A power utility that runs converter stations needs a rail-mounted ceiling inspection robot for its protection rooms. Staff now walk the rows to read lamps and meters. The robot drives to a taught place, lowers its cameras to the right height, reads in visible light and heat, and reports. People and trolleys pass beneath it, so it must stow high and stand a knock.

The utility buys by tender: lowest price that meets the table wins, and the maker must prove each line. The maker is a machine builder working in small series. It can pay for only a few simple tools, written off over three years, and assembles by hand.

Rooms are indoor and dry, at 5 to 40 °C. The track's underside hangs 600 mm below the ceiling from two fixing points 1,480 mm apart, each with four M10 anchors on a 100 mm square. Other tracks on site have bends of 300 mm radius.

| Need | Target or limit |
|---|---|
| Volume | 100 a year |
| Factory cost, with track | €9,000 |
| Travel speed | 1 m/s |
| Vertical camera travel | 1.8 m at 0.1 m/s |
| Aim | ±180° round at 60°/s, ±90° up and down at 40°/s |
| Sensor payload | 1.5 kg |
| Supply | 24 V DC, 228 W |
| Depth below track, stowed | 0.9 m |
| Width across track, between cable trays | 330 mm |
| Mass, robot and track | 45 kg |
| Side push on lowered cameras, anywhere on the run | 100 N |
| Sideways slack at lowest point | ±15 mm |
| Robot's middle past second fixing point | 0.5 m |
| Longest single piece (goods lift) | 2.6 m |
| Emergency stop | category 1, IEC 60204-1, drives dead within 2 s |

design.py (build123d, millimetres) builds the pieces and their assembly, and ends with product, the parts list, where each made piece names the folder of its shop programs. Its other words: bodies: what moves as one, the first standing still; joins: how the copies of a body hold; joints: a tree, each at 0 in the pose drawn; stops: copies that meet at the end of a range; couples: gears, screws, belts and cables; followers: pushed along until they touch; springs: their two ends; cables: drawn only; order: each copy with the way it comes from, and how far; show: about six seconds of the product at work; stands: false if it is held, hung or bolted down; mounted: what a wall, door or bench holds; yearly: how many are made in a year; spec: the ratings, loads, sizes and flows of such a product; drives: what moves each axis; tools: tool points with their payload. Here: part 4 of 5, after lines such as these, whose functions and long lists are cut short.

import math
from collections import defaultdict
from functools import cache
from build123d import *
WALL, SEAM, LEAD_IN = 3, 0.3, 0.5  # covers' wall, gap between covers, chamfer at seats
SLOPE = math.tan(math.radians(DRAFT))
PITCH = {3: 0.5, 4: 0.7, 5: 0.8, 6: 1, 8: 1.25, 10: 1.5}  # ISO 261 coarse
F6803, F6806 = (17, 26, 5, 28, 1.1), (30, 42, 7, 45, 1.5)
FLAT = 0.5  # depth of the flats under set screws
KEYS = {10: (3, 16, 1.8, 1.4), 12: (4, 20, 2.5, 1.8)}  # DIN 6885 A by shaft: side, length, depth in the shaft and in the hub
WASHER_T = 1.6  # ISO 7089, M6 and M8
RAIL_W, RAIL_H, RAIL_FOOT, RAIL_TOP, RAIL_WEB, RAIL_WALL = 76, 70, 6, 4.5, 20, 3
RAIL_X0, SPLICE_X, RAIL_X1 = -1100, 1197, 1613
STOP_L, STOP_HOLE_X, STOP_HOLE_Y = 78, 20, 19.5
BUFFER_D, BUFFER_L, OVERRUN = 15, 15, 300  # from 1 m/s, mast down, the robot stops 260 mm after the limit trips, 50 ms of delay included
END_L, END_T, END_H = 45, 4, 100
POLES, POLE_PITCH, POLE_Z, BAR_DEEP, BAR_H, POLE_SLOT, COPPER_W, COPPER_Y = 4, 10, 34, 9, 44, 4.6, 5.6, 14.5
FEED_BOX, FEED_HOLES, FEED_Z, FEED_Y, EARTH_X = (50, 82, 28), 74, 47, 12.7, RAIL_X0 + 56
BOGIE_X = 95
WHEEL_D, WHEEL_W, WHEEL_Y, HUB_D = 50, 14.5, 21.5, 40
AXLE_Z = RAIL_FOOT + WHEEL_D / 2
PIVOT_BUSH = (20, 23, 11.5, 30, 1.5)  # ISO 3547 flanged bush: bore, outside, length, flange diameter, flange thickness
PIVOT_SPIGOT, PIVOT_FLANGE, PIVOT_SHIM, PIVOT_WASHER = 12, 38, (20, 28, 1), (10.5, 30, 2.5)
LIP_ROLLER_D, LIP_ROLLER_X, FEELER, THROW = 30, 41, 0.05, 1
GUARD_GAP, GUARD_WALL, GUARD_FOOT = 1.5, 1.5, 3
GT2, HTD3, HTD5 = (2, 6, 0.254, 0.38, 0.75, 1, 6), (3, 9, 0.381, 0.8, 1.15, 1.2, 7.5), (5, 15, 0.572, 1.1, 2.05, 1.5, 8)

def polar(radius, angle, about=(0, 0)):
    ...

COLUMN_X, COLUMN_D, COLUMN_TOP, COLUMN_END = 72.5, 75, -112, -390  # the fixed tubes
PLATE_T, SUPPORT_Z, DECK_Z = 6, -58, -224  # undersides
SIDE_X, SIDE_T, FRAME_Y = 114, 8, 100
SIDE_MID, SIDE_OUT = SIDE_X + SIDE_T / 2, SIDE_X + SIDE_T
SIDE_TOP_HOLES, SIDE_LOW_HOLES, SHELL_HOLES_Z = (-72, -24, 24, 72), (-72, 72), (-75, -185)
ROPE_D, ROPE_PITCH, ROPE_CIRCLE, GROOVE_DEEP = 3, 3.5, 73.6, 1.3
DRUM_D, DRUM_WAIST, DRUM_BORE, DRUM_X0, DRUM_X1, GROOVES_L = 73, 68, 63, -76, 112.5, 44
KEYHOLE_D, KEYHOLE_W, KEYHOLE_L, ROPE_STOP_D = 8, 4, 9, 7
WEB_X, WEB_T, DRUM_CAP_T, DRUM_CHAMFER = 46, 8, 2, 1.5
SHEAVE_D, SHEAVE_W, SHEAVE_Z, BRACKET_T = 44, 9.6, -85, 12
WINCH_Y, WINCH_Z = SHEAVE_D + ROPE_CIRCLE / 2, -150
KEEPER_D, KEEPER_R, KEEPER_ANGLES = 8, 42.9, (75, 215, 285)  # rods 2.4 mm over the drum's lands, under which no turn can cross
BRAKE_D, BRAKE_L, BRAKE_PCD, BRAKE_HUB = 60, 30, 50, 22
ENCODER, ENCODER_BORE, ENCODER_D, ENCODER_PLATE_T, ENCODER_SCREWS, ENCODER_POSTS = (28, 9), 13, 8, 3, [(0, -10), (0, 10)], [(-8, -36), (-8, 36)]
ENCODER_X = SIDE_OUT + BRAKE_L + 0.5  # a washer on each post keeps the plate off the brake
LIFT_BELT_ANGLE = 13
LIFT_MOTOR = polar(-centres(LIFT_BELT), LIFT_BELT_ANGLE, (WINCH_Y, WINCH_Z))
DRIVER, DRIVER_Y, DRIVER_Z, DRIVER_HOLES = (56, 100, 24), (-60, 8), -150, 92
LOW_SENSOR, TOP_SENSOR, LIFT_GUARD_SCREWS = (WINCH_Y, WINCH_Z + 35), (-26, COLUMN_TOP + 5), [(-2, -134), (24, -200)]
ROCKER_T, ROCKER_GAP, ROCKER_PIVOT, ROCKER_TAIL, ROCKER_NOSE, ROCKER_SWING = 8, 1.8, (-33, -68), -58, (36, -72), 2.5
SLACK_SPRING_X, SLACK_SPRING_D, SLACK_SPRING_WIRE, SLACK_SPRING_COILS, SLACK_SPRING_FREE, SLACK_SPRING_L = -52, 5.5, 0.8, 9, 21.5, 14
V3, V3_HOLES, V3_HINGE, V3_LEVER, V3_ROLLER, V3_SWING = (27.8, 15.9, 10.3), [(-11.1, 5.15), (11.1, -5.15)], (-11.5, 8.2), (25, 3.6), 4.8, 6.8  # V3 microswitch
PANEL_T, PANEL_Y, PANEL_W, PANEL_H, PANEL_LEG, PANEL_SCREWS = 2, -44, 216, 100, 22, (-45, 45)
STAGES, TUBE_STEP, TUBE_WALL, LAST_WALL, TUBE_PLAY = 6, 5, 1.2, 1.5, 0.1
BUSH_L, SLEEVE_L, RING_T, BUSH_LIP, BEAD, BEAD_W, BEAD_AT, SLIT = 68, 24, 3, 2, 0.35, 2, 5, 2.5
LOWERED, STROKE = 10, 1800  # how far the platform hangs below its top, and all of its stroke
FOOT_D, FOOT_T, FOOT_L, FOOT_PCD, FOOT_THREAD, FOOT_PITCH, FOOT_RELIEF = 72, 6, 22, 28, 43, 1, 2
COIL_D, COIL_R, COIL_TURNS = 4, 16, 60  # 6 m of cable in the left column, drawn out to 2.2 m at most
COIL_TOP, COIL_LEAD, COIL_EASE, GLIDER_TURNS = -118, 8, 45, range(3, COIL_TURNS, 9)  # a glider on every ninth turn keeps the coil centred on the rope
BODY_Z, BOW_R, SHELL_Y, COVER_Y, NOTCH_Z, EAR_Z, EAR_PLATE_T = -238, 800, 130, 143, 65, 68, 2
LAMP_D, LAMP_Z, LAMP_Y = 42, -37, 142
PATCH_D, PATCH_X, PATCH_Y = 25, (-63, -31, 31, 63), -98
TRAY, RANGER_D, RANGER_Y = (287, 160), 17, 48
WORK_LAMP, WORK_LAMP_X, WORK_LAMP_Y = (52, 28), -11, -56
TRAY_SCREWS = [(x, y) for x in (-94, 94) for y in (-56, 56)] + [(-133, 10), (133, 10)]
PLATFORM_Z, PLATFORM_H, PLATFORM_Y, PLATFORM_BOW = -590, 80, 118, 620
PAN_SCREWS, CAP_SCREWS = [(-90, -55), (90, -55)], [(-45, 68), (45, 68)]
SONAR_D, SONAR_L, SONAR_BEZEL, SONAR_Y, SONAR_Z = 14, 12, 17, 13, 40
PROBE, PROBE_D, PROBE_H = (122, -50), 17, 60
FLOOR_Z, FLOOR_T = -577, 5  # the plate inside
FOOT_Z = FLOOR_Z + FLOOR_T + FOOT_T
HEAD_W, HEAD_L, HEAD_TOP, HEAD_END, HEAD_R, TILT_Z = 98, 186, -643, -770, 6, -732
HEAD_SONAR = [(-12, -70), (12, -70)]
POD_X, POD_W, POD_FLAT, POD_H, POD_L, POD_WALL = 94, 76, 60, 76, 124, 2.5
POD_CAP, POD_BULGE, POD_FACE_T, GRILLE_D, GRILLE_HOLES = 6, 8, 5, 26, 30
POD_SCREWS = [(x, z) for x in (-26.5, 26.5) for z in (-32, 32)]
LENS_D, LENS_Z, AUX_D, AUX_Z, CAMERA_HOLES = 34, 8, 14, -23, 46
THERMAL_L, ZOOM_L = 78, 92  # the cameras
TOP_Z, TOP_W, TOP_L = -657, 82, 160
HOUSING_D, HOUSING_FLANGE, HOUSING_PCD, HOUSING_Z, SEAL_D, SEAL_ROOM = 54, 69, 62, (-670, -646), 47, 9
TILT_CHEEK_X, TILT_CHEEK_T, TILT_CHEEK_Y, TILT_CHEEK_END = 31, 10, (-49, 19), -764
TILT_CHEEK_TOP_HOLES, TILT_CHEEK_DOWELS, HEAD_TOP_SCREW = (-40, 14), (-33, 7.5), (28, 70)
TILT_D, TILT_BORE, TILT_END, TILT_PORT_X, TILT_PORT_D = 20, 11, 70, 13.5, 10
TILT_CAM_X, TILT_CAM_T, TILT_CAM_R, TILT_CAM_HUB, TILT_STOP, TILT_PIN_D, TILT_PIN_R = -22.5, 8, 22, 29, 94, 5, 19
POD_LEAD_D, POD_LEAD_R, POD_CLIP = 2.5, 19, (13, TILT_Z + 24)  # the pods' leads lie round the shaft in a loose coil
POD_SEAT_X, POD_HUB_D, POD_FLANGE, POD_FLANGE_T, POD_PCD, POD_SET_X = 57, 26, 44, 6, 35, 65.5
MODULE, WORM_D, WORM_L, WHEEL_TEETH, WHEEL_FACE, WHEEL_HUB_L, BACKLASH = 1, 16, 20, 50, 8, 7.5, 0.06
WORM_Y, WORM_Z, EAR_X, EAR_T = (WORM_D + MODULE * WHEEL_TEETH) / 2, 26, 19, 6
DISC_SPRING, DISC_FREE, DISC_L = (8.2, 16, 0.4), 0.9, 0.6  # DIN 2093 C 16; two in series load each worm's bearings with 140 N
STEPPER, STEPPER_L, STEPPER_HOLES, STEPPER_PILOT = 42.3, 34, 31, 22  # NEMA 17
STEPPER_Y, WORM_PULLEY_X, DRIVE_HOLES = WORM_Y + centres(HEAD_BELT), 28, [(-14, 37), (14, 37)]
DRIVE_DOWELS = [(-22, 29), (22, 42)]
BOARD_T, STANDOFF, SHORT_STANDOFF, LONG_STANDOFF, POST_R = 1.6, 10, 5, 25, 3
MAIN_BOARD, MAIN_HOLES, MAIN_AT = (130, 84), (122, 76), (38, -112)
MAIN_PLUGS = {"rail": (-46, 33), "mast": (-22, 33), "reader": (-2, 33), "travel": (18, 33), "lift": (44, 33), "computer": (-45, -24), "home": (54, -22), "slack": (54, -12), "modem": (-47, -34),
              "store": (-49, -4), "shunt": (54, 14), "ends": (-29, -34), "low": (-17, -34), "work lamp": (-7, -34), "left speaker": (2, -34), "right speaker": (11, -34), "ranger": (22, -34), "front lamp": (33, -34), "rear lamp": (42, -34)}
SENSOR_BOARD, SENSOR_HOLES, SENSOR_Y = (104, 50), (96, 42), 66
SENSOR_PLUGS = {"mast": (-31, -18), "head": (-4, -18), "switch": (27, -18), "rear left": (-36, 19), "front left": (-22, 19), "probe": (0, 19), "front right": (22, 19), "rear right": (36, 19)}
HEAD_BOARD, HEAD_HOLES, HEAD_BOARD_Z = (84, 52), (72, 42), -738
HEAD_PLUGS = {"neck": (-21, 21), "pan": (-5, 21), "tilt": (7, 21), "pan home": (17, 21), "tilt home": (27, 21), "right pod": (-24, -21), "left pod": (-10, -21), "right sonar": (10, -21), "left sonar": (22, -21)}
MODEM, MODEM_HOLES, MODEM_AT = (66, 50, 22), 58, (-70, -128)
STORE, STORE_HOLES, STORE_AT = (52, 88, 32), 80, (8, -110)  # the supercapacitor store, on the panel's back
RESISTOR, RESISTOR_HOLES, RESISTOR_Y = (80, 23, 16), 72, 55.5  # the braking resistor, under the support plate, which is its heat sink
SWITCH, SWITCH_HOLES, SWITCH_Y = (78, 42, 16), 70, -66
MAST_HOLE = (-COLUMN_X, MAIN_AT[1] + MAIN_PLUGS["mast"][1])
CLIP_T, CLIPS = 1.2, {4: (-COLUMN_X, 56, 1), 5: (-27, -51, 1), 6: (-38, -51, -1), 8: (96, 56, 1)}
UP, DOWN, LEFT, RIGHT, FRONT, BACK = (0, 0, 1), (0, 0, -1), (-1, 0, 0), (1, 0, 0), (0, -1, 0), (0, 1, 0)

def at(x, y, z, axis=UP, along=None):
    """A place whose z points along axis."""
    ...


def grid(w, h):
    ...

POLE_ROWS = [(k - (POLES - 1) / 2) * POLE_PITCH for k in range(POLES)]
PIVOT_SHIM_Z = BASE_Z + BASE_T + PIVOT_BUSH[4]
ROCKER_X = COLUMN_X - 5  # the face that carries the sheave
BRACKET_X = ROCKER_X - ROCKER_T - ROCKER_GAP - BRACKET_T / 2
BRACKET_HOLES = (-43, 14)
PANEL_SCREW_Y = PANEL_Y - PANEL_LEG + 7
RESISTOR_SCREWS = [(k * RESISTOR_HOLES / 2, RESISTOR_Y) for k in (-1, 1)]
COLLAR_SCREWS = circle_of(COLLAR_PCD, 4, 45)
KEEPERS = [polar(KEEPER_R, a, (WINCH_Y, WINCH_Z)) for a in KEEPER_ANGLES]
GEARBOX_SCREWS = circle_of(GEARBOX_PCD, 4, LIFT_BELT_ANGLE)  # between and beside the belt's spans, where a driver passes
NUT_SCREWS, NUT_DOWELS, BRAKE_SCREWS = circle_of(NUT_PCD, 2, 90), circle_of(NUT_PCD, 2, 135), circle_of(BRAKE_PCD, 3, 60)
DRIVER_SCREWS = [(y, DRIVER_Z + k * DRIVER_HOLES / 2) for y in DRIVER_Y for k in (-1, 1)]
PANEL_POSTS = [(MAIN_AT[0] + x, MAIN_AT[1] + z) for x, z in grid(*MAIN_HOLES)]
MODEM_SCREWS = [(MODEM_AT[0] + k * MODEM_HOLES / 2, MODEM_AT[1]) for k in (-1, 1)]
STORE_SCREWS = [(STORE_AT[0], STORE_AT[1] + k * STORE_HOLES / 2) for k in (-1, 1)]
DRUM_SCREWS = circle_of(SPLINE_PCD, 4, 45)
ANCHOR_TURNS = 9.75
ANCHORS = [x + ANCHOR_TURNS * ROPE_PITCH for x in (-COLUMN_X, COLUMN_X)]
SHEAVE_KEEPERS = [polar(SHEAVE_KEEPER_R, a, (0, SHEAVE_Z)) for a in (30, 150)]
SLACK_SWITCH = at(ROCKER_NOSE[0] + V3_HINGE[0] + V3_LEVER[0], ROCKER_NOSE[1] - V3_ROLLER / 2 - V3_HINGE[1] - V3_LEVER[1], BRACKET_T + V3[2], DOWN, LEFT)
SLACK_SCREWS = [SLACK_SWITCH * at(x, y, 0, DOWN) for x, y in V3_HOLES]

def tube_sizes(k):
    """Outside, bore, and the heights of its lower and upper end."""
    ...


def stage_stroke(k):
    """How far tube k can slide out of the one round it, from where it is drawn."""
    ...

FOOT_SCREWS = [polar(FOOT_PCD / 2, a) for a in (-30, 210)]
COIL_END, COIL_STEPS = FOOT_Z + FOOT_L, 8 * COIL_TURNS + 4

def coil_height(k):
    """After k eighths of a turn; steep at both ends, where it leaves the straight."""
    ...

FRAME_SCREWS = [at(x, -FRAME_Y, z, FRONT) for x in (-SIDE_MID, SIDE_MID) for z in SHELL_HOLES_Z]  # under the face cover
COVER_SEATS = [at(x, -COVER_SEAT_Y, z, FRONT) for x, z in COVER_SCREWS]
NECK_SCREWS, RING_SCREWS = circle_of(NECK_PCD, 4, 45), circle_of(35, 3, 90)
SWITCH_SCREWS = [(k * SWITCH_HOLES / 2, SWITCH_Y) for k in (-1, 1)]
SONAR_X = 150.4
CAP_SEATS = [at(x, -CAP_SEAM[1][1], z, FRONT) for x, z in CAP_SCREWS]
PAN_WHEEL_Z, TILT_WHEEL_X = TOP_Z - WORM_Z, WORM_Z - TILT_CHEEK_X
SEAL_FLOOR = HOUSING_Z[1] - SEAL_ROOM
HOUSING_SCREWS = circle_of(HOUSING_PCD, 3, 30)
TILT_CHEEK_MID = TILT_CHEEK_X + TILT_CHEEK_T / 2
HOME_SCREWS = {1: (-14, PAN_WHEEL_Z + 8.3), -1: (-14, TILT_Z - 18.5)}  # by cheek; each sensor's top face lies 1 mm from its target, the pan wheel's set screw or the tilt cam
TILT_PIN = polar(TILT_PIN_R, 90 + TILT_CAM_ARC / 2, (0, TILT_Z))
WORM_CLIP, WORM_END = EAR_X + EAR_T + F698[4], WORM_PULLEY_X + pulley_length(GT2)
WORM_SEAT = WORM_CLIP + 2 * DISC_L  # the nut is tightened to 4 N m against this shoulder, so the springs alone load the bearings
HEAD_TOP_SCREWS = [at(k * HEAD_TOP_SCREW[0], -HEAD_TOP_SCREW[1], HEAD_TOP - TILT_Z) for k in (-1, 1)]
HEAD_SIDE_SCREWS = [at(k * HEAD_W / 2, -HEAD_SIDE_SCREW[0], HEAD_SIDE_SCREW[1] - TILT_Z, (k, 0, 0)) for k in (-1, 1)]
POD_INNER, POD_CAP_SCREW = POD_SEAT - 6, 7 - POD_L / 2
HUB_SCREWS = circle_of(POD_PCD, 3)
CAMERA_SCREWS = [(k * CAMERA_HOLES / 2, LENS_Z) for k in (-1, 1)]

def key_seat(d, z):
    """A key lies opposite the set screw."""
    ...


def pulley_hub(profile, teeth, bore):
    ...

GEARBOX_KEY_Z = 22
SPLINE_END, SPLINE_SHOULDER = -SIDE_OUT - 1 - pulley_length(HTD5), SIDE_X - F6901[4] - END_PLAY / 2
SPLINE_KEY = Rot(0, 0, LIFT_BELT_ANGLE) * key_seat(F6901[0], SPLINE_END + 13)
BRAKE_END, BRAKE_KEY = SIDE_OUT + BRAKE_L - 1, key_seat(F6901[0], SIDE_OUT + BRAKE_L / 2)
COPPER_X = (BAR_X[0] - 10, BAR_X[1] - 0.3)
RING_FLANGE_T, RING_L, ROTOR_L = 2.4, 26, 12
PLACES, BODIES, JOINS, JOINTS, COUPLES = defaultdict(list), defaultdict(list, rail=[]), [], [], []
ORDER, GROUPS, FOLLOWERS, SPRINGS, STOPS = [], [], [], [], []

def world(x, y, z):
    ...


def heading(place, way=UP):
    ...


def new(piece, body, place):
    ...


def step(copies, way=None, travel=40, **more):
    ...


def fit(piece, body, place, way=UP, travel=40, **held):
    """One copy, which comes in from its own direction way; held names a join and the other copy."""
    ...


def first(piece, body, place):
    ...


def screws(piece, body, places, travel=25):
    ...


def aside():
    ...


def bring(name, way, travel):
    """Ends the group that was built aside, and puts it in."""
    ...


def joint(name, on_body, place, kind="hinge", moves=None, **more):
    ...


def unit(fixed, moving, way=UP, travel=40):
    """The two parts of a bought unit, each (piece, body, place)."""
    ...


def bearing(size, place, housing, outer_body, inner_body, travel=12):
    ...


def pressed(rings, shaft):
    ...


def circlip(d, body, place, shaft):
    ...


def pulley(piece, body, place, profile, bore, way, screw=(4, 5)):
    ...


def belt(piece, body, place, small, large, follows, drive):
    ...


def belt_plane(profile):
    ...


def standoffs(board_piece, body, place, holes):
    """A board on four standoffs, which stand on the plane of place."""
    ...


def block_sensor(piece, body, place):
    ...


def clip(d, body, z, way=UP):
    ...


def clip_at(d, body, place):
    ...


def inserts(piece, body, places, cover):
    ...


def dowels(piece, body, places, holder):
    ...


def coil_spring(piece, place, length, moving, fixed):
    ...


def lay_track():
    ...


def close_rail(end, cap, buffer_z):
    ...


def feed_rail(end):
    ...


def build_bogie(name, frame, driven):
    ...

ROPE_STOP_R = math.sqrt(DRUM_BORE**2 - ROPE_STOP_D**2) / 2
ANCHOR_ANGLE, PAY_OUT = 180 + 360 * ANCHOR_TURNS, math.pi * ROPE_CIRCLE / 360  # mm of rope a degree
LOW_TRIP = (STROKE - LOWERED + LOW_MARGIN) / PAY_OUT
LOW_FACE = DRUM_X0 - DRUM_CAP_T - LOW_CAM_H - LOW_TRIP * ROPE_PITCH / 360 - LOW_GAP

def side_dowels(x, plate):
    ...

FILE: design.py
def build_winch():
    axis = at(0, WINCH_Y, WINCH_Z, RIGHT)
    line = (0, *polar(1, LIFT_BELT_ANGLE))
    spline, keyholes = at(0, WINCH_Y, WINCH_Z, RIGHT, line), axis * Rot(0, 0, ANCHOR_ANGLE)
    shaft, _ = unit(("Spline shaft", "winch", axis), ("Spline nut", "drum", axis), None)
    drum = fit("Drum", "drum", keyholes, DOWN, 280)
    fit("Traverse screw", "drum", axis, travel=100)
    screws("Cap screw M4x20", "drum", [axis * at(x, y, WEB_X, DOWN) for x, y in DRUM_SCREWS], 160)
    for z in ANCHORS:  # in through the wide end of its keyhole
        step([new("Rope stop", "drum", keyholes * at(ROPE_STOP_R, 0, z, LEFT))], path=[heading(keyholes, way) for way in ((-3, 0, 0), (0, KEYHOLE_L, 0), (25, 0, 0))])
        fit("Keyhole plug", "drum", keyholes * at(DRUM_BORE / 2 + 1.5, KEYHOLE_L, z, RIGHT), press=drum)
    fit("Drum cap", "drum", axis * Pos(0, 0, DRUM_X0) * Rot(0, 0, 90 + LOW_TRIP), DOWN, 95, press=drum)
    aside()
    plate = first("Nut side", "carriage", at(SIDE_X, 0, 0, RIGHT))
    bearing("F6901", at(SIDE_X, WINCH_Y, WINCH_Z, LEFT), plate, "carriage", "winch")  # this journal floats
    side_dowels(SIDE_MID, plate)
    dowels("Dowel 3x12", "carriage", [axis * at(x, y, SIDE_X + 6, DOWN) for x, y in NUT_DOWELS], plate)
    fit("Traverse nut", "carriage", axis, DOWN)
    screws("Sunk screw M4x14", "carriage", [axis * Pos(x, y, SIDE_OUT) for x, y in NUT_SCREWS])
    for y in DRIVER_Y:
        fit("Servo driver", "carriage", at(SIDE_OUT, y, DRIVER_Z, RIGHT))
    screws("Cap screw M4x10", "carriage", [at(SIDE_OUT + 2, y, z, RIGHT) for y, z in DRIVER_SCREWS])
    bring("nut side", RIGHT, 90)
    fit("Key 12", "winch", axis * BRAKE_KEY, travel=10)
    unit(("Drum brake", "carriage", axis), ("Brake hub", "winch", axis))  # holds the drum without the belt
    screws("Cap screw M4x25", "carriage", [axis * Pos(x, y, SIDE_OUT + BRAKE_L - 12) for x, y in BRAKE_SCREWS], 40)
    aside()
    plate = first("Motor side", "carriage", at(-SIDE_OUT, 0, 0, RIGHT))
    pressed([bearing("F6901", at(-SIDE_X, WINCH_Y, WINCH_Z, RIGHT), plate, "carriage", "winch")], shaft)
    side_dowels(-SIDE_MID, plate)
    rotor = at(-SIDE_X, *LIFT_MOTOR, LEFT, [-v for v in line]) * Rot(0, 0, 45)  # its set screw lies between two of the gearbox's screws
    unit(("Lift servo", "carriage", at(-SIDE_X, *LIFT_MOTOR, LEFT)), ("Lift servo shaft", "lift motor", rotor), DOWN, 50)
    joint("lift motor", "carriage", rotor)
    screws("Cap screw M4x16", "carriage", [at(-SIDE_OUT, LIFT_MOTOR[0] + y, LIFT_MOTOR[1] + z, LEFT) for y, z in GEARBOX_SCREWS])  # left slack, and tightened once the belt is taut
    fit("Low limit", "carriage", at(LOW_FACE, *LOW_SENSOR, RIGHT), DOWN)
    fit("Sensor nut", "carriage", at(-SIDE_X, *LOW_SENSOR, RIGHT), travel=20)
    bring("motor side", LEFT, 240)
    step([new("Keeper rod", "carriage", at(0, y, z, RIGHT)) for y, z in KEEPERS[::2]], BACK)
    step([new("Keeper rod", "carriage", at(0, *KEEPERS[1], RIGHT))], heading(axis, (*polar(1, KEEPER_ANGLES[1]), 0)))
    for k in (-1, 1):
        screws("Sunk screw M4x14", "carriage", [at(k * SIDE_OUT, y, z, (k, 0, 0)) for y, z in KEEPERS])
    screws("Standoff M3x30", "carriage", [axis * Pos(x, y, SIDE_OUT) for x, y in ENCODER_POSTS], 15)  # after the keepers' screws, which the encoder's plate covers
    screws("Washer M3", "carriage", [axis * Pos(x, y, SIDE_OUT + BRAKE_L) for x, y in ENCODER_POSTS])
    aside()
    first("Encoder plate", "carriage", axis * Pos(0, 0, ENCODER_X))
    place = axis * Pos(0, 0, ENCODER_X + ENCODER_PLATE_T)
    _, collet = unit(("Drum encoder", "carriage", place), ("Encoder rotor", "winch", place))
    pressed([collet], shaft)
    screws("Sunk screw M3x6", "carriage", [axis * at(x, y, ENCODER_X, DOWN) for x, y in ENCODER_SCREWS])
    bring("encoder", RIGHT, 40)
    screws("Cap screw M3x8", "carriage", [place * Pos(x, y, 0) for x, y in ENCODER_POSTS])
    fit("Key 10", "lift motor", rotor * key_seat(10, GEARBOX_KEY_Z), travel=10)
    fit("Key 12", "winch", axis * SPLINE_KEY, travel=10)
    small = pulley("Pulley 5M 16", "lift motor", rotor * Pos(0, 0, SIDE_T + 1), HTD5, 10, UP, (5, 6))
    large = pulley("Pulley 5M 32", "winch", spline * at(0, 0, -SIDE_OUT - 1, DOWN), HTD5, 12, UP, (5, 6))
    belt("Lift belt", "carriage", at(SPLINE_END + belt_plane(HTD5), *LIFT_MOTOR, RIGHT, line), small, large, "lift motor", "winch")
    fit("Lift guard", "carriage", at(-SIDE_OUT, 0, 0, RIGHT), DOWN)
    screws("Cap screw M4x10", "carriage", [at(-SIDE_OUT - GUARD_FOOT, y, z, LEFT) for y, z in LIFT_GUARD_SCREWS], 40)
    joint("winch", "carriage", at(0, WINCH_Y, WINCH_Z, LEFT), range=[math.ceil(-LOWERED / PAY_OUT), math.floor((STROKE - LOWERED) / PAY_OUT)])
    joint("traverse", "winch", at(WEB_X - 20, WINCH_Y, WINCH_Z, LEFT), "slide", "drum", range=[-0.2, 27.3])
    COUPLES.append({"follows": "traverse", "drive": "winch", "ratio": ROPE_PITCH / 360, "between": ["Traverse screw-1", "Traverse nut-1"]})
    COUPLES.append({"follows": "lift", "drive": "winch", "ratio": round(PAY_OUT, 4), "drum": drum})


BOGIES = {"idler bogie": at(-BOGIE_X, 0, 0, UP, LEFT), "drive bogie": at(BOGIE_X, 0, 0)}
COLUMNS = {"left": -COLUMN_X, "right": COLUMN_X}
PANEL_FACE = PANEL_Y - PANEL_T


def hang_sheave(word, side):
    y, rocker, lever, seat_x = SHEAVE_D / 2, f"{word} rocker", f"{word} slack lever", BRACKET_X + BRACKET_T / 2
    frame = at(side * BRACKET_X - BRACKET_T / 2, y, 0, RIGHT)
    outward = lambda x, u, z: at(side * x, y + u, z, (side, 0, 0))
    aside()
    first("Sheave bracket", "carriage", frame)
    fit("Washer M8", "carriage", outward(seat_x, *ROCKER_PIVOT))
    arm = fit("Sheave rocker", rocker, at(side * (ROCKER_X - ROCKER_T / 2) - ROCKER_T / 2, y, 0, RIGHT), (0, 0, side))
    fit("Shoulder screw", "carriage", outward(seat_x, *ROCKER_PIVOT))
    joint(rocker, "carriage", at(side * (ROCKER_X - ROCKER_T / 2), y + ROCKER_PIVOT[0], ROCKER_PIVOT[1], RIGHT), range=[0, ROCKER_SWING], holds_by="load")
    spring = at(side * (ROCKER_X - ROCKER_T / 2), y + SLACK_SPRING_X, SUPPORT_Z - SLACK_SPRING_L)
    coil_spring("Slack spring", spring, SLACK_SPRING_L, rocker, "carriage")
    dowels("Dowel 4x20", rocker, [outward(ROCKER_X - ROCKER_T, u, z) for u, z in SHEAVE_KEEPERS], arm)
    fit("Sheave", f"{word} sheave", outward(COLUMN_X, 0, SHEAVE_Z))
    fit("Shoulder screw", rocker, outward(ROCKER_X, 0, SHEAVE_Z))
    joint(f"{word} sheave", rocker, at(side * COLUMN_X, y, SHEAVE_Z, RIGHT))
    switch = frame * SLACK_SWITCH * Pos(0, 0, (BRACKET_T + V3[2]) * (side < 0))
    _, feeler = unit(("Slack switch", "carriage", switch), ("Slack lever", lever, switch), (0, 0, -side))
    screws("Cap screw M3x16", "carriage", [outward(seat_x + V3[2], s.position.X, s.position.Y) for s in SLACK_SCREWS])
    joint(lever, "carriage", switch * Pos(*V3_HINGE, V3[2] / 2), range=[0, V3_SWING])
    FOLLOWERS.append({"joint": lever, "between": [feeler, arm], "toward": 1})
    if side > 0:
        block_sensor("Top sensor", "carriage", at(BRACKET_X - BRACKET_T / 2, y + TOP_SENSOR[0], TOP_SENSOR[1], LEFT))
    bring(f"{word} sheave", DOWN, 30)
    screws("Sunk screw M4x14", "carriage", [at(side * BRACKET_X, y + v, SUPPORT_Z + PLATE_T) for v in BRACKET_HOLES])


def build_support():
    top = SUPPORT_Z + PLATE_T
    aside()
    first("Support plate", "carriage", at(0, 0, SUPPORT_Z))
    pins = [fit("Pivot pin", "carriage", frame * Pos(0, 0, top)) for frame in BOGIES.values()]
    screws("Pivot washer", "carriage", [frame * at(0, 0, SUPPORT_Z, DOWN) for frame in BOGIES.values()])
    screws("Lock nut M10", "carriage", [frame * at(0, 0, SUPPORT_Z - PIVOT_WASHER[2], DOWN) for frame in BOGIES.values()])
    fit("Braking resistor", "carriage", at(0, RESISTOR_Y, SUPPORT_Z, DOWN))
    screws("Cap screw M3x8", "carriage", [at(x, y, SUPPORT_Z - 2, DOWN) for x, y in RESISTOR_SCREWS])
    for word, x in COLUMNS.items():
        hang_sheave(word, math.copysign(1, x))
    aside()
    panel = first("Board panel", "carriage", at(0, PANEL_Y, SUPPORT_Z))
    JOINS.extend([nut, panel, "press"] for nut in screws("Clinch nut M3", "carriage", [at(x, PANEL_Y, z, BACK) for x, z in PANEL_POSTS + MODEM_SCREWS]))
    pressed(screws("Clinch nut M3", "carriage", [at(x, PANEL_FACE, z, FRONT) for x, z in STORE_SCREWS]), panel)
    fit("Energy store", "carriage", at(STORE_AT[0], PANEL_Y, STORE_AT[1], BACK))
    screws("Cap screw M3x6", "carriage", [at(x, PANEL_Y + 2, z, BACK) for x, z in STORE_SCREWS])
    fit("Cable gland", "carriage", at(MAST_HOLE[0], PANEL_FACE, MAST_HOLE[1], FRONT))
    fit("Gland nut", "carriage", at(MAST_HOLE[0], PANEL_Y, MAST_HOLE[1], BACK))
    bring("panel", DOWN, 30)
    screws("Cap screw M4x8", "carriage", [at(x, PANEL_SCREW_Y, SUPPORT_Z - PANEL_T, DOWN) for x in PANEL_SCREWS])
    clip(5, "carriage", top)
    clip(6, "carriage", top)
    clip(8, "carriage", SUPPORT_Z, DOWN)
    bring("support", UP, 120)
    screws("Sunk screw M4x14", "carriage", [at(x, y, top) for x in (-SIDE_MID, SIDE_MID) for y in SIDE_TOP_HOLES])
    standoffs("Main board", "carriage", at(MAIN_AT[0], PANEL_FACE, MAIN_AT[1], FRONT), MAIN_HOLES)
    fit("Modem", "carriage", at(MODEM_AT[0], PANEL_FACE, MODEM_AT[1], FRONT))
    screws("Standoff M3x25", "carriage", [at(x, PANEL_FACE - 2, z, FRONT) for x, z in MODEM_SCREWS])
    fit("Computer", "carriage", at(MODEM_AT[0], PANEL_FACE - 2 - LONG_STANDOFF, MODEM_AT[1], FRONT))
    screws("Cap screw M3x6", "carriage", [at(x, PANEL_FACE - 4 - LONG_STANDOFF, z, FRONT) for x, z in MODEM_SCREWS])
    for (name, frame), pin in zip(BOGIES.items(), pins):
        build_bogie(name, frame, name == "drive bogie")
        fit("Pivot shim", "carriage", frame * Pos(0, 0, PIVOT_SHIM_Z), travel=10)
        circlip(PIVOT_BUSH[0], "carriage", frame * Pos(0, 0, PIVOT_SHIM_Z + PIVOT_SHIM[2]), pin)


def stage(word, k):
    return "carriage" if k == 0 else "platform" if k == STAGES else f"{word} stage {k}"


def build_columns():
    aside()
    first("Deck plate", "carriage", at(0, 0, DECK_Z))
    for n, (word, x) in enumerate(COLUMNS.items(), 1):
        collar = fit("Collar", "carriage", at(x, 0, DECK_Z), DOWN, 50)
        screws("Cap screw M5x14", "carriage", [at(x + u, v, DECK_Z + PLATE_T) for u, v in COLLAR_SCREWS], 50)
        fixed = fit("Tube 0", "carriage", at(x, 0, COLUMN_END), travel=260, glue=collar)
        fit("Stop ring 0", "carriage", at(x, 0, COLUMN_END), DOWN, snap=fixed)
        aside()
        for k in range(1, STAGES + 1):
            body, (_, _, low, high) = stage(word, k), tube_sizes(k)
            if k == 1:
                tube = first("Tube 1", body, at(x, 0, low))
            else:
                aside()
                tube = first(f"Tube {k}", body, at(x, 0, low))
                fit(f"Guide bush {k}", body, at(x, 0, high), travel=BUSH_L + 10, snap=tube)
                bring(f"{word} tube {k}", UP, COLUMN_TOP - low + 10)
            if k < STAGES:  # each tube rides on the foot, the first on the second, until its bush meets the ring round it
                fit(f"Stop ring {k}", body, at(x, 0, low), DOWN, snap=tube)
                joint(body, stage(word, k - 1), at(x, 0, tube_sizes(k - 1)[2], DOWN), "slide", range=[-LOWERED * (k != 2), stage_stroke(k)])
                FOLLOWERS.append({"joint": body, "between": [f"Tube {max(k, 2)}-{n}", f"Foot-{n}"], "toward": 1})
        fit("Guide bush 1", stage(word, 1), at(x, 0, tube_sizes(1)[3]), travel=BUSH_L + 10, snap=f"Tube 1-{n}")
        bring(f"{word} tubes", UP, COLUMN_TOP - FOOT_Z + 10)
        fit("Foot", "platform", at(x, 0, FOOT_Z), DOWN)
        fit("Rope stud", "platform", at(x, 0, FOOT_Z + FOOT_L - FOOT_T), travel=COLUMN_TOP - PLATFORM_Z + 10)  # let down the column on its rope
    gliders = [new("Cable glider", stage("left", k), at(-COLUMN_X, 0, coil_height(8 * turn + 2))) for k, turn in enumerate(GLIDER_TURNS)]
    step(gliders, UP, COLUMN_TOP - FOOT_Z)  # clipped to the coiled cable and the left rope, and let down with them
    bring("columns", DOWN, 120)
    screws("Cap screw M4x14", "carriage", [at(x, y, DECK_Z, DOWN) for x in (-SIDE_MID, SIDE_MID) for y in SIDE_LOW_HOLES])
    aside()
    tray = first("Bottom tray", "carriage", at(0, 0, BODY_Z))
    fit("Work lamp", "carriage", at(WORK_LAMP_X, WORK_LAMP_Y, BODY_Z), glue=tray)
    fit("Range sensor", "carriage", at(0, RANGER_Y, BODY_Z, DOWN), DOWN, glue=tray)
    bring("tray", DOWN, BODY_Z - FLOOR_Z + 40)
    screws("Cap screw M3x16", "carriage", [at(x, y, BODY_Z + 4, DOWN) for x, y in TRAY_SCREWS])


def build_worm_drive(name, frame, plate_t, wheel):
    """The same drive for pan and tilt; frame lies on the plate that carries it, on the wheel's axis."""
    worm_body, motor_body = f"{name} worm", f"{name} motor"
    axis, motor = frame * at(0, WORM_Y, WORM_Z, RIGHT, FRONT), frame * at(EAR_X, STEPPER_Y, WORM_Z, RIGHT)
    aside()
    bracket = first("Drive bracket", "head", frame)
    worm = fit("Worm", worm_body, axis, DOWN, 80)
    for way in (UP, DOWN):
        end = axis * at(0, 0, 0, way)
        ring = bearing("F698", end * Pos(0, 0, EAR_X + EAR_T), bracket, "head", worm_body)
        if way == UP:
            pressed([ring], worm)
            circlip(8, worm_body, end * Pos(0, 0, WORM_CLIP), worm)
        else:  # this ring slides on its journal
            fit("Disc spring", worm_body, end * at(0, 0, WORM_CLIP + DISC_L, DOWN), DOWN, 12)
            for piece, z in (("Disc spring", WORM_CLIP + DISC_L), ("Washer M6", WORM_SEAT), ("Thin nut M6", WORM_SEAT + WASHER_T)):
                fit(piece, worm_body, end * Pos(0, 0, z), travel=12)
    unit(("Stepper", "head", motor), ("Stepper shaft", motor_body, motor), DOWN)
    screws("Cap screw M3x10", "head", [motor * Pos(x, y, EAR_T) for x, y in grid(STEPPER_HOLES, STEPPER_HOLES)])
    large = pulley("Pulley GT2 32", worm_body, axis * at(0, 0, WORM_END, DOWN), GT2, 8, DOWN, (3, 5))
    small = pulley("Pulley GT2 16", motor_body, motor * at(0, 0, WORM_END - EAR_X, DOWN), GT2, 5, DOWN, (3, 4))
    joint(worm_body, "head", axis)
    joint(motor_body, "head", motor)
    COUPLES.append({"follows": worm_body, "drive": name, "ratio": WHEEL_TEETH, "between": [worm, wheel]})
    belt("Head belt", "head", frame * at(WORM_PULLEY_X + belt_plane(GT2), STEPPER_Y, WORM_Z, RIGHT, FRONT), small, large, motor_body, worm_body)
    bring(f"{name} drive", heading(frame, BACK), 70)
    dowels("Dowel 3x12", "head", [frame * at(u, v, 6.5, DOWN) for u, v in DRIVE_DOWELS], bracket)
    screws("Cap screw M4x{}".format(plate_t + 8), "head", [frame * at(u, v, -plate_t, DOWN) for u, v in DRIVE_HOLES], 20)


def wheel_on_shaft(piece, body, place, bore, travel):
    wheel = fit(piece, body, place, DOWN, travel)
    fit("Set screw M4x8", body, place * at(bore / 2 - FLAT + 8, 0, WHEEL_FACE / 2 + 3.5, RIGHT), travel=12)
    return wheel


HEAD_BOARD_AT = at(0, TILT_CHEEK_Y[1], HEAD_BOARD_Z, BACK, LEFT)


def close_head(piece, frame):
    heads = [frame * place for place in HEAD_TOP_SCREWS + HEAD_SIDE_SCREWS]
    for place in heads:
        fit("Standoff M3x5", "head", place * Pos(0, 0, -WALL - SHORT_STANDOFF), travel=10)
    if piece == "Front head cover":
        aside()
        cover = first(piece, "head", frame)
        for x, y in HEAD_SONAR:
            fit("Sonar", "head", at(x, y, HEAD_END - (y + SONAR_BEZEL / 2) * SLOPE, DOWN), glue=cover)
        bring("front head cover", FRONT, 100)
    else:
        fit(piece, "head", frame, FRONT, 100)
    for place in heads:
        fit("Sunk screw M3x6", "head", place)


def build_head():
    top = TOP_Z + PLATE_T
    aside()
    first("Head plate", "head", at(0, 0, TOP_Z))
    housing = fit("Pan housing", "head", Location())
    screws("Cap screw M3x10", "head", [at(x, y, TOP_Z, DOWN) for x, y in HOUSING_SCREWS])
    rings = [bearing("F6806", at(0, 0, SEAL_FLOOR), housing, "head", "platform")]
    fit("Pan seal", "head", at(0, 0, HOUSING_Z[1]), press=housing)
    neck = fit("Neck", "platform", at(0, 0, 0, UP, FRONT), travel=60)  # a tube through the empty seat backs the inner ring
    rings.append(bearing("F6806", at(0, 0, HOUSING_Z[0], DOWN), housing, "head", "platform", 35))  # by a sleeve on both rings, with neck and housing on the anvil
    pressed(rings, neck)
    wheel = wheel_on_shaft("Pan wheel", "platform", at(0, 0, PAN_WHEEL_Z, UP, FRONT), F6806[0], 30)
    circlip(30, "platform", at(0, 0, PAN_WHEEL_Z - WHEEL_FACE / 2, DOWN), neck)
    build_worm_drive("pan", at(0, 0, TOP_Z, DOWN, LEFT), PLATE_T, wheel)
    aside()
    shaft = first("Tilt shaft", "pods", at(0, 0, TILT_Z, RIGHT))
    wheel = wheel_on_shaft("Tilt wheel", "pods", at(TILT_WHEEL_X, 0, TILT_Z, RIGHT), TILT_D, 90)
    place = at(TILT_CAM_X, 0, TILT_Z, RIGHT)
    cam = fit("Tilt cam", "pods", place, DOWN, 70)
    fit("Set screw M4x8", "pods", place * at(TILT_D / 2 - FLAT + 8, 0, TILT_CAM_T / 2, RIGHT), travel=20)
    fit("Grommet", "pods", at(TILT_PORT_X, TILT_D / 2 - FLAT, TILT_Z, BACK), press=shaft)
    for side in (-1, 1):
        aside()
        cheek = first("Tilt cheek", "head", at(side * TILT_CHEEK_MID - TILT_CHEEK_T / 2, 0, 0, RIGHT))
        ring = bearing("F6803", at(side * TILT_CHEEK_X, 0, TILT_Z, (-side, 0, 0)), cheek, "head", "pods")
        fit("Tilt seal", "head", at(side * (TILT_CHEEK_X + TILT_CHEEK_T), 0, TILT_Z, (side, 0, 0)), press=cheek)
        block_sensor("Home sensor", "head", at(side * TILT_CHEEK_X, *HOME_SCREWS[side], (-side, 0, 0)))
        if side < 0:
            pressed([ring], shaft)  # the other journal floats
            pin = fit("Dowel 5x24", "head", at(1 - TILT_CHEEK_X - TILT_CHEEK_T, *TILT_PIN, RIGHT), press=cheek)
            STOPS.extend({"joint": "tilt", "at": k * TILT_STOP, "between": [cam, pin]} for k in (-1, 1))
        else:
            clip_at(5, "head", at(TILT_CHEEK_X, *POD_CLIP, LEFT, UP))
        bring(f"tilt cheek {side:+}", (side, 0, 0), 60)
    build_worm_drive("tilt", at(-TILT_CHEEK_X, 0, TILT_Z, RIGHT, UP), TILT_CHEEK_T, wheel)
    bring("tilt axis", FRONT, 110)
    for n, x in enumerate((-TILT_CHEEK_MID, TILT_CHEEK_MID), 1):
        dowels("Dowel 3x12", "head", [at(x, y, top - 12) for y in TILT_CHEEK_DOWELS], f"Tilt cheek-{n}")
    screws("Cap screw M4x14", "head", [at(x, y, top) for x in (-TILT_CHEEK_MID, TILT_CHEEK_MID) for y in TILT_CHEEK_TOP_HOLES])
    standoffs("Head board", "head", HEAD_BOARD_AT, HEAD_HOLES)
    close_head("Front head cover", at(0, 0, TILT_Z))
    bring("head", DOWN, 30)
    joint("pan", "platform", at(0, 0, SEAL_FLOOR - 8), moves="head", range=[-180, 180])
    joint("tilt", "head", at(0, 0, TILT_Z, RIGHT), moves="pods", range=[-TILT_STOP, TILT_STOP])  # the controller uses 90 degrees each way


def build_platform():
    top = FLOOR_Z + FLOOR_T
    fit("Platform plate", "platform", at(0, 0, FLOOR_Z), DOWN)
    screws("Cap screw M5x14", "platform", [at(c + x, y, FLOOR_Z, DOWN) for c in COLUMNS.values() for x, y in FOOT_SCREWS])
    nuts = screws("Lock nut M6", "platform", [at(x, 0, FLOOR_Z, DOWN) for x in COLUMNS.values()])
    JOINS.extend(["Platform plate-1", nut, "rests"] for nut in nuts)  # the platform's weight lies on the two nuts, and the ropes keep the studs from turning
    clip(COIL_D, "platform", top)
    build_head()
    screws("Cap screw M5x12", "platform", [at(x, y, top) for x, y in NECK_SCREWS])
    unit(("Slip ring", "platform", at(0, 0, top)), ("Slip ring rotor", "slip ring", at(0, 0, top - ROTOR_L, DOWN)), travel=50)
    joint("slip ring", "platform", at(0, 0, top + 10))
    for piece, z in (("Washer M4", 0), ("Toothed washer M4", 0.8), ("Cap screw M4x8", 1.3)):
        screws(piece, "platform", [at(x, y, top + RING_FLANGE_T + z) for x, y in RING_SCREWS])
    close_head("Rear head cover", at(0, 0, TILT_Z, UP, LEFT))  # once the slip ring's lead, and the pods' leads in the tilt shaft, are plugged in
    standoffs("Sensor board", "platform", at(0, SENSOR_Y, top), SENSOR_HOLES)
    fit("Network switch", "platform", at(0, SWITCH_Y, top))
    screws("Cap screw M3x6", "platform", [at(x, y, top + 2) for x, y in SWITCH_SCREWS])
    for piece, frame in (("Front pan", at(0, 0, PLATFORM_Z)), ("Rear pan", at(0, 0, PLATFORM_Z, UP, LEFT))):
        screws("Standoff M3x10", "platform", [frame * at(x, y, WALL + STANDOFF, DOWN) for x, y in PAN_SCREWS], 10)
        aside()
        pan = first(piece, "platform", frame)
        for k in (-1, 1):
            fit("Sonar", "platform", frame * at(k * SONAR_X, -SONAR_Y, SONAR_Z, (k, 0, 0)), glue=pan)
        if piece == "Front pan":
            probe = frame * Pos(*PROBE, PLATFORM_H + 0.25)
            fit("Climate probe", "platform", probe)
            fit("Probe nut", "platform", probe * at(0, 0, -WALL - 0.25, DOWN), travel=15)
        aside()
        cap = first("Platform cap", "platform", frame)
        inserts("Insert M3", "platform", [frame * s * at(0, 0, 0, DOWN) for s in CAP_SEATS], cap)
        bring(piece + " cap", heading(frame, FRONT), 40)
        screws("Cap screw M3x8", "platform", [frame * s * at(0, 0, -WALL, DOWN) for s in CAP_SEATS])
        bring(piece + " and cap", heading(frame, FRONT), 110)
        screws("Sunk screw M3x8", "platform", [frame * at(x, y, 0, DOWN) for x, y in PAN_SCREWS])


def build_pod(side, camera, window, aux):
    frame, hub = at(side * POD_X, 0, TILT_Z, BACK, (-side, 0, 0)), at(side * POD_SEAT_X, 0, TILT_Z, (-side, 0, 0))
    aside()
    first("Pod shell", "pods", frame)
    fit("Pod hub", "pods", hub)
    screws("Sunk screw M3x12", "pods", [hub * Pos(x, y, POD_FLANGE_T) for x, y in HUB_SCREWS])
    aside()
    back = frame * Pos(0, 0, -POD_L / 2)
    cap = first("Pod cap", "pods", back)
    inserts("Insert M3", "pods", [frame * at(POD_INNER - SEAM, 0, POD_CAP_SCREW, RIGHT)], cap)
    grille = back * at(0, 0, 2.2 - POD_CAP - POD_BULGE, DOWN)
    fit("Grille", "pods", grille)
    screws("Tapping screw", "pods", [grille * Pos(k * GRILLE_HOLES / 2, 0, 1) for k in (-1, 1)])
    bring(camera + " cap", FRONT, 30)
    fit("Button screw M3x12", "pods", frame * at(POD_W / 2, 0, POD_CAP_SCREW, RIGHT))
    bring(camera + " pod", (side, 0, 0), 40)
    fit("Set screw M4x5", "pods", hub * at(F6803[0] / 2 - FLAT + 5, 0, POD_SEAT_X - POD_SET_X, RIGHT), travel=60)
    front = at(side * POD_X, POD_L / 2, TILT_Z, BACK, LEFT)
    aside()
    face = first("Pod face", "pods", front)
    fit(window, "pods", front * Pos(0, LENS_Z, POD_FACE_T - 0.4), glue=face)
    fit(aux, "pods", front * Pos(0, AUX_Z, POD_FACE_T), glue=face)
    fit(camera, "pods", front * Pos(0, LENS_Z, 0), DOWN)
    screws("Sunk screw M3x10", "pods", [front * Pos(x, y, POD_FACE_T) for x, y in CAMERA_SCREWS])
    bring(camera + " face", BACK, 110)
    screws("Sunk screw M3x10", "pods", [front * Pos(x, y, POD_FACE_T) for x, y in POD_SCREWS])


def close_body(piece, frame):
    aside()
    shell = first(piece, "carriage", frame)
    inserts("Insert M4", "carriage", [frame * s for s in COVER_SEATS], shell)
    fit("Ear plate", "carriage", frame * at(0, EAR_PLATE_T - FRAME_Y, 0, FRONT), DOWN, glue=shell)
    fit("Ear plate", "carriage", frame * at(0, -FRAME_Y, 0, BACK, LEFT), glue=shell)
    if piece == "Front shell":
        vents = [at(x, PATCH_Y, BODY_Z - (FRAME_Y + PATCH_Y) * SLOPE, (0, -SLOPE, -1)) for x in PATCH_X]
        for place in vents:
            fit("Vent patch", "carriage", place * Pos(0, 0, 0.5), glue=shell)
        for place in vents[1:3]:
            fit("Speaker", "carriage", place * Pos(0, 0, -WALL), DOWN, 20, glue=shell)
    bring(piece, heading(frame, FRONT), 140)
    screws("Cap screw M4x12", "carriage", [frame * s * Pos(0, 0, 4) for s in FRAME_SCREWS], 35)
    aside()
    cover = first("Face cover", "carriage", frame)
    fit("Status lamp", "carriage", frame * at(0, -LAMP_Y, LAMP_Z, FRONT))
    fit("Lamp nut", "carriage", frame * at(0, WALL + 1 - LAMP_Y, LAMP_Z, BACK))
    bring(piece + " cover", heading(frame, FRONT), 40)
    screws("Button screw M4x8", "carriage", [frame * s * Pos(0, 0, 2.5) for s in COVER_SEATS])
    pressed(screws("Hole plug", "carriage", [frame * s * Pos(0, 0, 8.5) for s in COVER_SEATS]), cover)


REACH = BOGIE_X + BUFFER_L + STOP_L
TRAVEL = [RAIL_X0 + REACH + LIP_ROLLER_X + LIP_ROLLER_D / 2, RAIL_X1 - REACH - WHEEL_D / 2]  # from buffer to buffer
joint("travel", "rail", at(0, 0, AXLE_Z, RIGHT), "slide", "carriage", range=TRAVEL)
joint("lift", "carriage", at(COLUMN_X, 0, COLUMN_TOP, DOWN), "cord", "platform", range=[-LOWERED, STROKE - LOWERED])
lay_track()
feed_rail(at(RAIL_X0, 0, 0, UP, LEFT))
aside()
build_winch()
build_support()
build_columns()
build_platform()
build_pod(-1, "Thermal camera", "Germanium window", "Microphone")
build_pod(1, "Zoom camera", "Glass window", "Fill light")
close_body("Rear shell", at(0, 0, 0, UP, LEFT))
close_body("Front shell", Location())  # last, as both lamps and the speakers are plugged in through its window
bring("robot", RIGHT, RAIL_X1 + 250)
close_rail(at(RAIL_X1, 0, 0), "End cap", AXLE_Z)

# Ropes and cables


def rounded(corners, radius):
    """Points and directions along straight runs that meet in bends of that radius."""
    points = [Vector(*c) for c in corners]
    runs = [(b - a).normalized() for a, b in zip(points, points[1:])]
    way = [(points[0], runs[0])]
    for corner, before, after in zip(points[1:], runs, runs[1:]):
        bend, inward = before.get_angle(after), (after - before * before.dot(after)).normalized()
        begin, parts = corner - before * radius * math.tan(math.radians(bend / 2)), math.ceil(bend / 45.1)
        for c, s in (polar(1, bend * k / parts) for k in range(parts + 1)):
            way.append((begin + (before * s + inward * (1 - c)) * radius, before * c + inward * s))
    way.append((points[-1], runs[-1]))
    return [point for point, following in zip(way, way[1:]) if (following[0] - point[0]).length > 0.8] + way[-1:]


def along(points):
    points = [Vector(*p) for p in points]
    return [(p, (points[min(k + 1, len(points) - 1)] - points[max(k - 1, 0)]).normalized()) for k, p in enumerate(points)]


def cable(d, bodies, way, finish="black rubber"):
    """bodies: the body of each point from the first on; the last one named takes the rest."""
    bodies = bodies + bodies[-1:] * len(way)
    return {"d": d, "finish": finish, "through": [[body, world(*point), [round(v, 4) for v in towards]] for body, (point, towards) in zip(bodies, way)]}


def lead(d, body, *corners, start=None):
    return cable(d, [start or body, body], rounded(corners, 3.5 * d))


def pod_lead(side, length, *corners):
    """From the socket in a camera's back, through a loop that lets the camera out of its pod, along the tilt shaft, out of its port, round it, and through a clip to the head board."""
    d, bend, back = POD_LEAD_D, 3.1 * POD_LEAD_D, POD_L / 2 - length
    port, clip_x, wall, middle = TILT_PORT_X + 1.4 * side, TILT_CHEEK_X - CLIP_T - d + side * d / 2, side * (TILT_END + 3), side * POD_X
    up, out, turn = TILT_Z + LENS_Z, side * (POD_X + 26), math.sqrt((POD_LEAD_R - bend) ** 2 - bend**2)
    inside = rounded([(middle, back, up), (middle, -44, up), (middle, -44, TILT_Z + 27), (out, -48, TILT_Z + 27), (out, -52, TILT_Z - 27), (wall, -48, TILT_Z - 27), (wall, -36, TILT_Z),
                      (wall, 3.5, TILT_Z), (side * 50, 3.5, TILT_Z), (side * 35, 0, TILT_Z), (port, 0, TILT_Z), (port, turn, TILT_Z)], bend)
    start, count = -math.degrees(math.atan2(bend, turn)), 20
    radius = lambda k: POD_LEAD_R + (POD_CLIP[1] - TILT_Z - POD_LEAD_R) * min(1, max(0, k + 5 - count) / 4)
    coil = along([(port + (clip_x - port) * min(max(k, 0) / (count - 1), 1), *polar(radius(k), start + (-630 - start) * k / count, (0, TILT_Z))) for k in range(-1, count + 2)])[1:-2]
    return cable(d, ["pods"] * (len(inside) + 1) + ["head"], inside + coil + rounded([(clip_x, 0, POD_CLIP[1]), (clip_x, corners[0][1], POD_CLIP[1]), *corners], bend))


def rope(x):
    """Its end in the drum's keyhole, the turns on the drum, and the run over the sheave to the platform."""
    steps = round(12 * ANCHOR_TURNS)
    turns = along([(x + ROPE_PITCH * k / 12, *polar(ROPE_CIRCLE / 2, 180 + 30 * k, (WINCH_Y, WINCH_Z))) for k in range(-1, steps + 2)])[1:-1]
    over = rounded([(x, SHEAVE_D, WINCH_Z), (x, SHEAVE_D, SHEAVE_Z + SHEAVE_D / 2), (x, 0, SHEAVE_Z + SHEAVE_D / 2), (x, 0, COLUMN_TOP)], SHEAVE_D / 2)
    fall = rounded([(x, 0, COLUMN_TOP), (x, 0, FOOT_Z + FOOT_L - FOOT_T + 33)], 0)
    end = rounded([(x + ROPE_PITCH * ANCHOR_TURNS, *polar(r, ANCHOR_ANGLE, (WINCH_Y, WINCH_Z))) for r in (ROPE_STOP_R - 7, ROPE_CIRCLE / 2)], 0)
    return [cable(ROPE_D, ["drum"], end, "steel"), cable(ROPE_D, ["drum"], turns, "steel"), cable(ROPE_D, ["carriage"], over, "steel"), cable(ROPE_D, ["carriage", "platform"], fall, "steel")]


def main_plug(name):
    return MAIN_AT[0] + MAIN_PLUGS[name][0], PANEL_FACE - STANDOFF - BOARD_T, MAIN_AT[1] + MAIN_PLUGS[name][1]


def sensor_plug(name):
    return SENSOR_PLUGS[name][0], SENSOR_Y + SENSOR_PLUGS[name][1], FLOOR_Z + FLOOR_T + STANDOFF + BOARD_T


def head_plug(name):
    return -HEAD_PLUGS[name][0], TILT_CHEEK_Y[1] + STANDOFF + BOARD_T, HEAD_BOARD_Z + HEAD_PLUGS[name][1]


def mast_cable():
    """From the main board through the panel's gland, coiled round the left rope, and out under the foot and through a clip to the sensor board."""
    x, radius, (px, py, pz), (sx, sy, sz) = -COLUMN_X, 3.5 * COIL_D, main_plug("mast"), sensor_plug("mast")
    way_in = rounded([(px, py, pz), (px, -82, pz), (x, -82, pz), (x, -COIL_R, pz), (x, -COIL_R, COIL_TOP)], radius)
    lying = FLOOR_Z + FLOOR_T + CLIP_T + COIL_D / 2
    way_out = rounded([(x, COIL_R, COIL_END), (x, COIL_R, FLOOR_Z), (x, 46, lying), (x, 76, lying), (x, 76, sz + 32), (sx, sy, sz + 32), (sx, sy, sz)], radius)
    coil = along([way_in[-1][0], *[(*polar(COIL_R, 45 * k - 90, (x, 0)), coil_height(k)) for k in range(COIL_STEPS + 1)], way_out[0][0]])[2:-2]
    bodies = ["carriage"] * len(way_in) + [stage("left", min(STAGES, (STAGES + 1) * k // len(coil))) for k in range(len(coil))]
    return cable(COIL_D, bodies, way_in + coil + way_out)


CABLES = [
    *rope(COLUMN_X),
    *rope(-COLUMN_X),
    mast_cable(),
    *[lead(3, "rail", (RAIL_X0 - END_T, -FEED_Y, POLE_Z + z), (COPPER_X[0], -FEED_Y, POLE_Z + z)) for z in POLE_ROWS],  # 24 V, 0 V and the power line's pair, from the feed box to the end feed's terminals
    lead(3, "rail", (EARTH_X, 21.5, RAIL_H + 2.8), (EARTH_X, 48, RAIL_H + 2.8), (RAIL_X0 - 18, 48, RAIL_H + 2.8), (RAIL_X0 - 18, FEED_BOX[0] / 2, RAIL_H + 2.8)),  # the rail's earth
    lead(5, "carriage", (-38, -64.3, 23), (-38, -83, 23), (-38, -83, -14), (-27, -15, -11.5), (-27, -15, -48.3), (-27, -84, -48.3), (-8, -84, -79), main_plug("rail"), start="collector"),  # 24 V and power line from the collector, with a loop for the swivel
    lead(5, "carriage", (-7, -12, -86), (-7, 8, -86), (-7, 8, -48.3), (-7, -117, -48.3), (-11, -117, -116), main_plug("store")),  # 24 V to the energy store and back
    lead(3.5, "carriage", (0, 44, -69), (0, 30, -69), (0, 10, -48.3), (0, -76, -48.3), (20, -84, -48.3), (36, -94, -72), (66, -94, -98), (92, -94, -98), main_plug("shunt")),  # braking resistor
    lead(4.5, "carriage", (136, -88, -120), (136, -105, -120), (82, -105, -120), (82, -105, -79), main_plug("lift")),  # 24 V, CAN and both limits to the lift driver
    lead(4.5, "carriage", (136, -8, -109), (136, -8, -79), (136, -65, -79), (100, -65, -79), (100, -106, -79), (56, -106, -79), main_plug("travel")),  # 24 V, CAN and both limits to the travel driver
    lead(4, "carriage", (58, 61, -30), (58, 122, -30), (98, 122, -63.2), (98, 43, -63.2), (102, 25, -84), (138, 25, -84), (138, 25, -109), start="drive bogie"),  # travel servo: winding and brake, with a loop round the support plate's edge for the swivel
    lead(4, "carriage", (49, 61, -30), (49, 118, -30), (94, 118, -63.2), (94, 34, -63.2), (97, 14, -84), (138, 14, -84), (138, 14, -109), start="drive bogie"),  # travel servo: encoder, in the same loop
    lead(4, "carriage", (76, -58, -190), (97, -58, -190), (97, -105, -160), (136, -105, -160), (136, -88, -160)),  # lift servo: winding and brake
    lead(3, "carriage", (76, -72, -178), (92, -72, -178), (92, -104, -178), (92, -104, -140), (136, -104, -140), (136, -88, -140)),  # lift servo: encoder
    lead(3.5, "carriage", (-46, -58, -146), (-33.6, -58, -146), (-33.6, -84, -146), (-9, -84, -146), main_plug("modem")),  # modem: 24 V, power line and Ethernet
    lead(3.5, "carriage", (-46, -86, -136), (-7, -86, -136), main_plug("computer")),  # computer: 24 V, CAN and two Ethernet links
    lead(2.5, "carriage", (136, 80.8, -180), (136, 80.8, -206), (136, -75, -206), (136, -75, -191)),  # drum brake, from the lift driver
    lead(2.5, "carriage", (160, 66.8, -150), (160, -60, -150), (146, -60, -150)),  # drum encoder, to the lift driver
    lead(2.5, "carriage", (-62.9, 80.8, -98), (-62.9, 103, -98), (62.9, 103, -98), (62.9, 80.8, -98)),  # from the left slack switch to the right one
    lead(2.5, "carriage", (65.3, 52, -87.7), (112, 52, -87.7), (112, -74, -124), (92, -74, -124), main_plug("slack")),  # slack switches
    lead(3, "carriage", (-36.5, 50, 19), (-36.5, 50, -47.8), (-36.5, -88, -47.8), (-36.5, -88, -72), (36, -88, -79), main_plug("reader"), start="idler bogie"),  # code reader
    lead(3, "carriage", (-65, 67, 18.5), (-65, 88, 18.5), (-39.5, 88, -47.8), (-39.5, -74, -47.8), (-39.5, -74, -90), (-20, -96, -146), (9, -96, -146), main_plug("ends"), start="idler bogie"),  # travel limit
    lead(2.5, "carriage", (41, 14, -107), (41, 26, -107), (7, 26, -107), (7, 0, -107), (7, 0, -44), (7, -104, -44), (7, -104, -134), (92, -98, -134), main_plug("home")),  # top sensor
    lead(2.5, "carriage", (LOW_FACE - 36, *LOW_SENSOR), (-158, *LOW_SENSOR), (-158, -73, -96), (-109, -73, -96), (-109, -99, -96), (21, -99, -115), (21, -99, -146), main_plug("low")),  # low limit sensor
    lead(3, "carriage", (8, -52, -228), (8, -52, -208), (54, -52, -208), (54, -88, -208), (54, -88, -146), (31, -88, -146), main_plug("work lamp")),  # work lamp
    lead(3, "carriage", (-31, -98, -231), (-31, -98, -159), (-31, -58, -159), (-31, -58, -123), (-31, -82, -123), (40, -82, -123), (40, -82, -146), main_plug("left speaker")),  # left speaker
    lead(3, "carriage", (31, -98, -231), (31, -98, -216), (49, -85, -146), main_plug("right speaker")),  # right speaker
    lead(2.5, "carriage", (0, 51, -225), (0, 51, -211), (0, -89, -211), (60, -89, -211), (60, -89, -146), main_plug("ranger")),  # range sensor
    lead(3, "carriage", (0, -122, -37), (0, -104, -37), (0, -104, -146), (71, -104, -146), main_plug("front lamp")),  # front status lamp
    lead(3, "carriage", (0, 122, -37), (0, -108, -37), (56, -108, -37), (56, -108, -146), (80, -108, -146), main_plug("rear lamp")),  # rear status lamp
    lead(4, "platform", (-4, 0, -546), (-4, 0, -528), (-4, 48, -528), sensor_plug("head")),  # 24 V, CAN and two Ethernet links to the slip ring
    lead(4, "platform", (20, -66, -556), (20, -66, -537), (27, 48, -537), sensor_plug("switch")),  # network switch
    lead(2.5, "platform", (122, -50, -522), (122, -50, -534), (122, 85, -534), (0, 85, -534), sensor_plug("probe")),  # climate probe
    lead(2, "platform", (-138.4, 13, -550), (-107, 13, -550), (-107, 85, -550), (-36, 85, -543), sensor_plug("rear left")),  # rear left sonar
    lead(2, "platform", (-138.4, -13, -550), (-111, -13, -550), (-111, 85, -539), (-22, 85, -539), sensor_plug("front left")),  # front left sonar
    lead(2, "platform", (138.4, 13, -550), (107, 13, -550), (107, 85, -550), (36, 85, -543), sensor_plug("rear right")),  # rear right sonar
    lead(2, "platform", (138.4, -13, -550), (111, -13, -550), (111, 85, -539), (22, 85, -539), sensor_plug("front right")),  # front right sonar
    lead(3.5, "head", (0, 0, -584), (0, 0, -700), (0, 47, -700), (0, 47, -743), (-28, 50, -743), (-28, 50, -717), (21, 50, -717), head_plug("neck"), start="slip ring"),  # 24 V, CAN and Ethernet from the slip ring
    pod_lead(1, ZOOM_L, (24, 46, -759), head_plug("right pod")),  # zoom camera: 24 V and Ethernet
    pod_lead(-1, THERMAL_L, (25, 56, -738), (10, 56, -759), head_plug("left pod")),  # thermal camera: 24 V and Ethernet
    lead(2.5, "head", (10, 70, -704.2), (10, 70, -746), (-16, 70, -746), (-16, 50, -746), (5, 50, -746), (5, 49, -717), head_plug("pan")),  # pan stepper
    lead(2.5, "head", (16.2, -67, -742), (26, -67, -742), (26, -31, -742), (26, -24, -698), (-7, -15, -698), (-7, 46, -698), (-7, 46, -717), head_plug("tilt")),  # tilt stepper
    lead(2, "head", (26, -18, -674.7), (26, -26, -674.7), (-32, -26, -675), (-15, -24, -699), (-15, 43, -699), (-17, 44, -717), head_plug("pan home")),  # pan home sensor
    lead(2, "head", (-26, 4, -750.5), (-26, 23, -750.5), (-27, 23, -708), (-27, 52, -702), (-27, 52, -717), head_plug("tilt home")),  # tilt home sensor
    lead(2, "head", (12, -70, -756.9), (12, -70, -749), (28, -70, -749), (21, -70, -704), (20, 58, -704), (28, 60, -759), (-10, 60, -759), head_plug("right sonar")),  # right sonar
    lead(2, "head", (-12, -70, -756.9), (-12, -70, -749.5), (12, -70, -749.5), (12, -14, -750), (12, -14, -708), (12, 18, -708), (-22, 18, -708), (-22, 59, -708), (-22, 59, -759), head_plug("left sonar")),  # left sonar
    lead(2.5, "pods", (-POD_X, 57, TILT_Z + AUX_Z), (-POD_X, 24, TILT_Z + AUX_Z), (-POD_X, 24, TILT_Z + LENS_Z - 21)),  # microphone, to its camera
    lead(2.5, "pods", (POD_X, 55, TILT_Z + AUX_Z), (POD_X, 24, TILT_Z + AUX_Z), (POD_X, 24, TILT_Z + LENS_Z - 21)),  # fill light, to its camera
]

def made(folder, material, finish, **more):
    return {"folder": folder, "material": material, "finish": finish, **more}


def bought(name, material, finish, grams, *threads, **more):
    return {"bought": name, "material": material, "finish": finish, "grams": grams, **({"threads": list(threads)} if threads else {}), **more}


def thread(d, start, end, male=False, pitch=None):
    return {"male": male, "d": d, "pitch": pitch or PITCH[d], "from": list(start), "to": list(end)}


def tapped(points, d, z0, z1):
    return [thread(d, (x, y, z0), (x, y, z1)) for x, y in points]


def bought_pulley(name, profile, teeth, bore, screw, grams):
    z = profile[6] / 2
    return bought(f"timing pulley {name}, {teeth} teeth, {profile[1]} mm belt, bore {bore}{', keyway' * (bore in KEYS)}", "aluminium 6061", "aluminium", grams, thread(screw, (bore / 2, 0, z), (pulley_hub(profile, teeth, bore) / 2, 0, z)))


def bought_belt(name, stage, grams):
    return bought(f"timing belt {name}, {stage[0][1]} wide, endless, {stage[0][0] * stage[3]} long, {stage[3]} teeth", "rubber", "black rubber", grams, flexible=True)
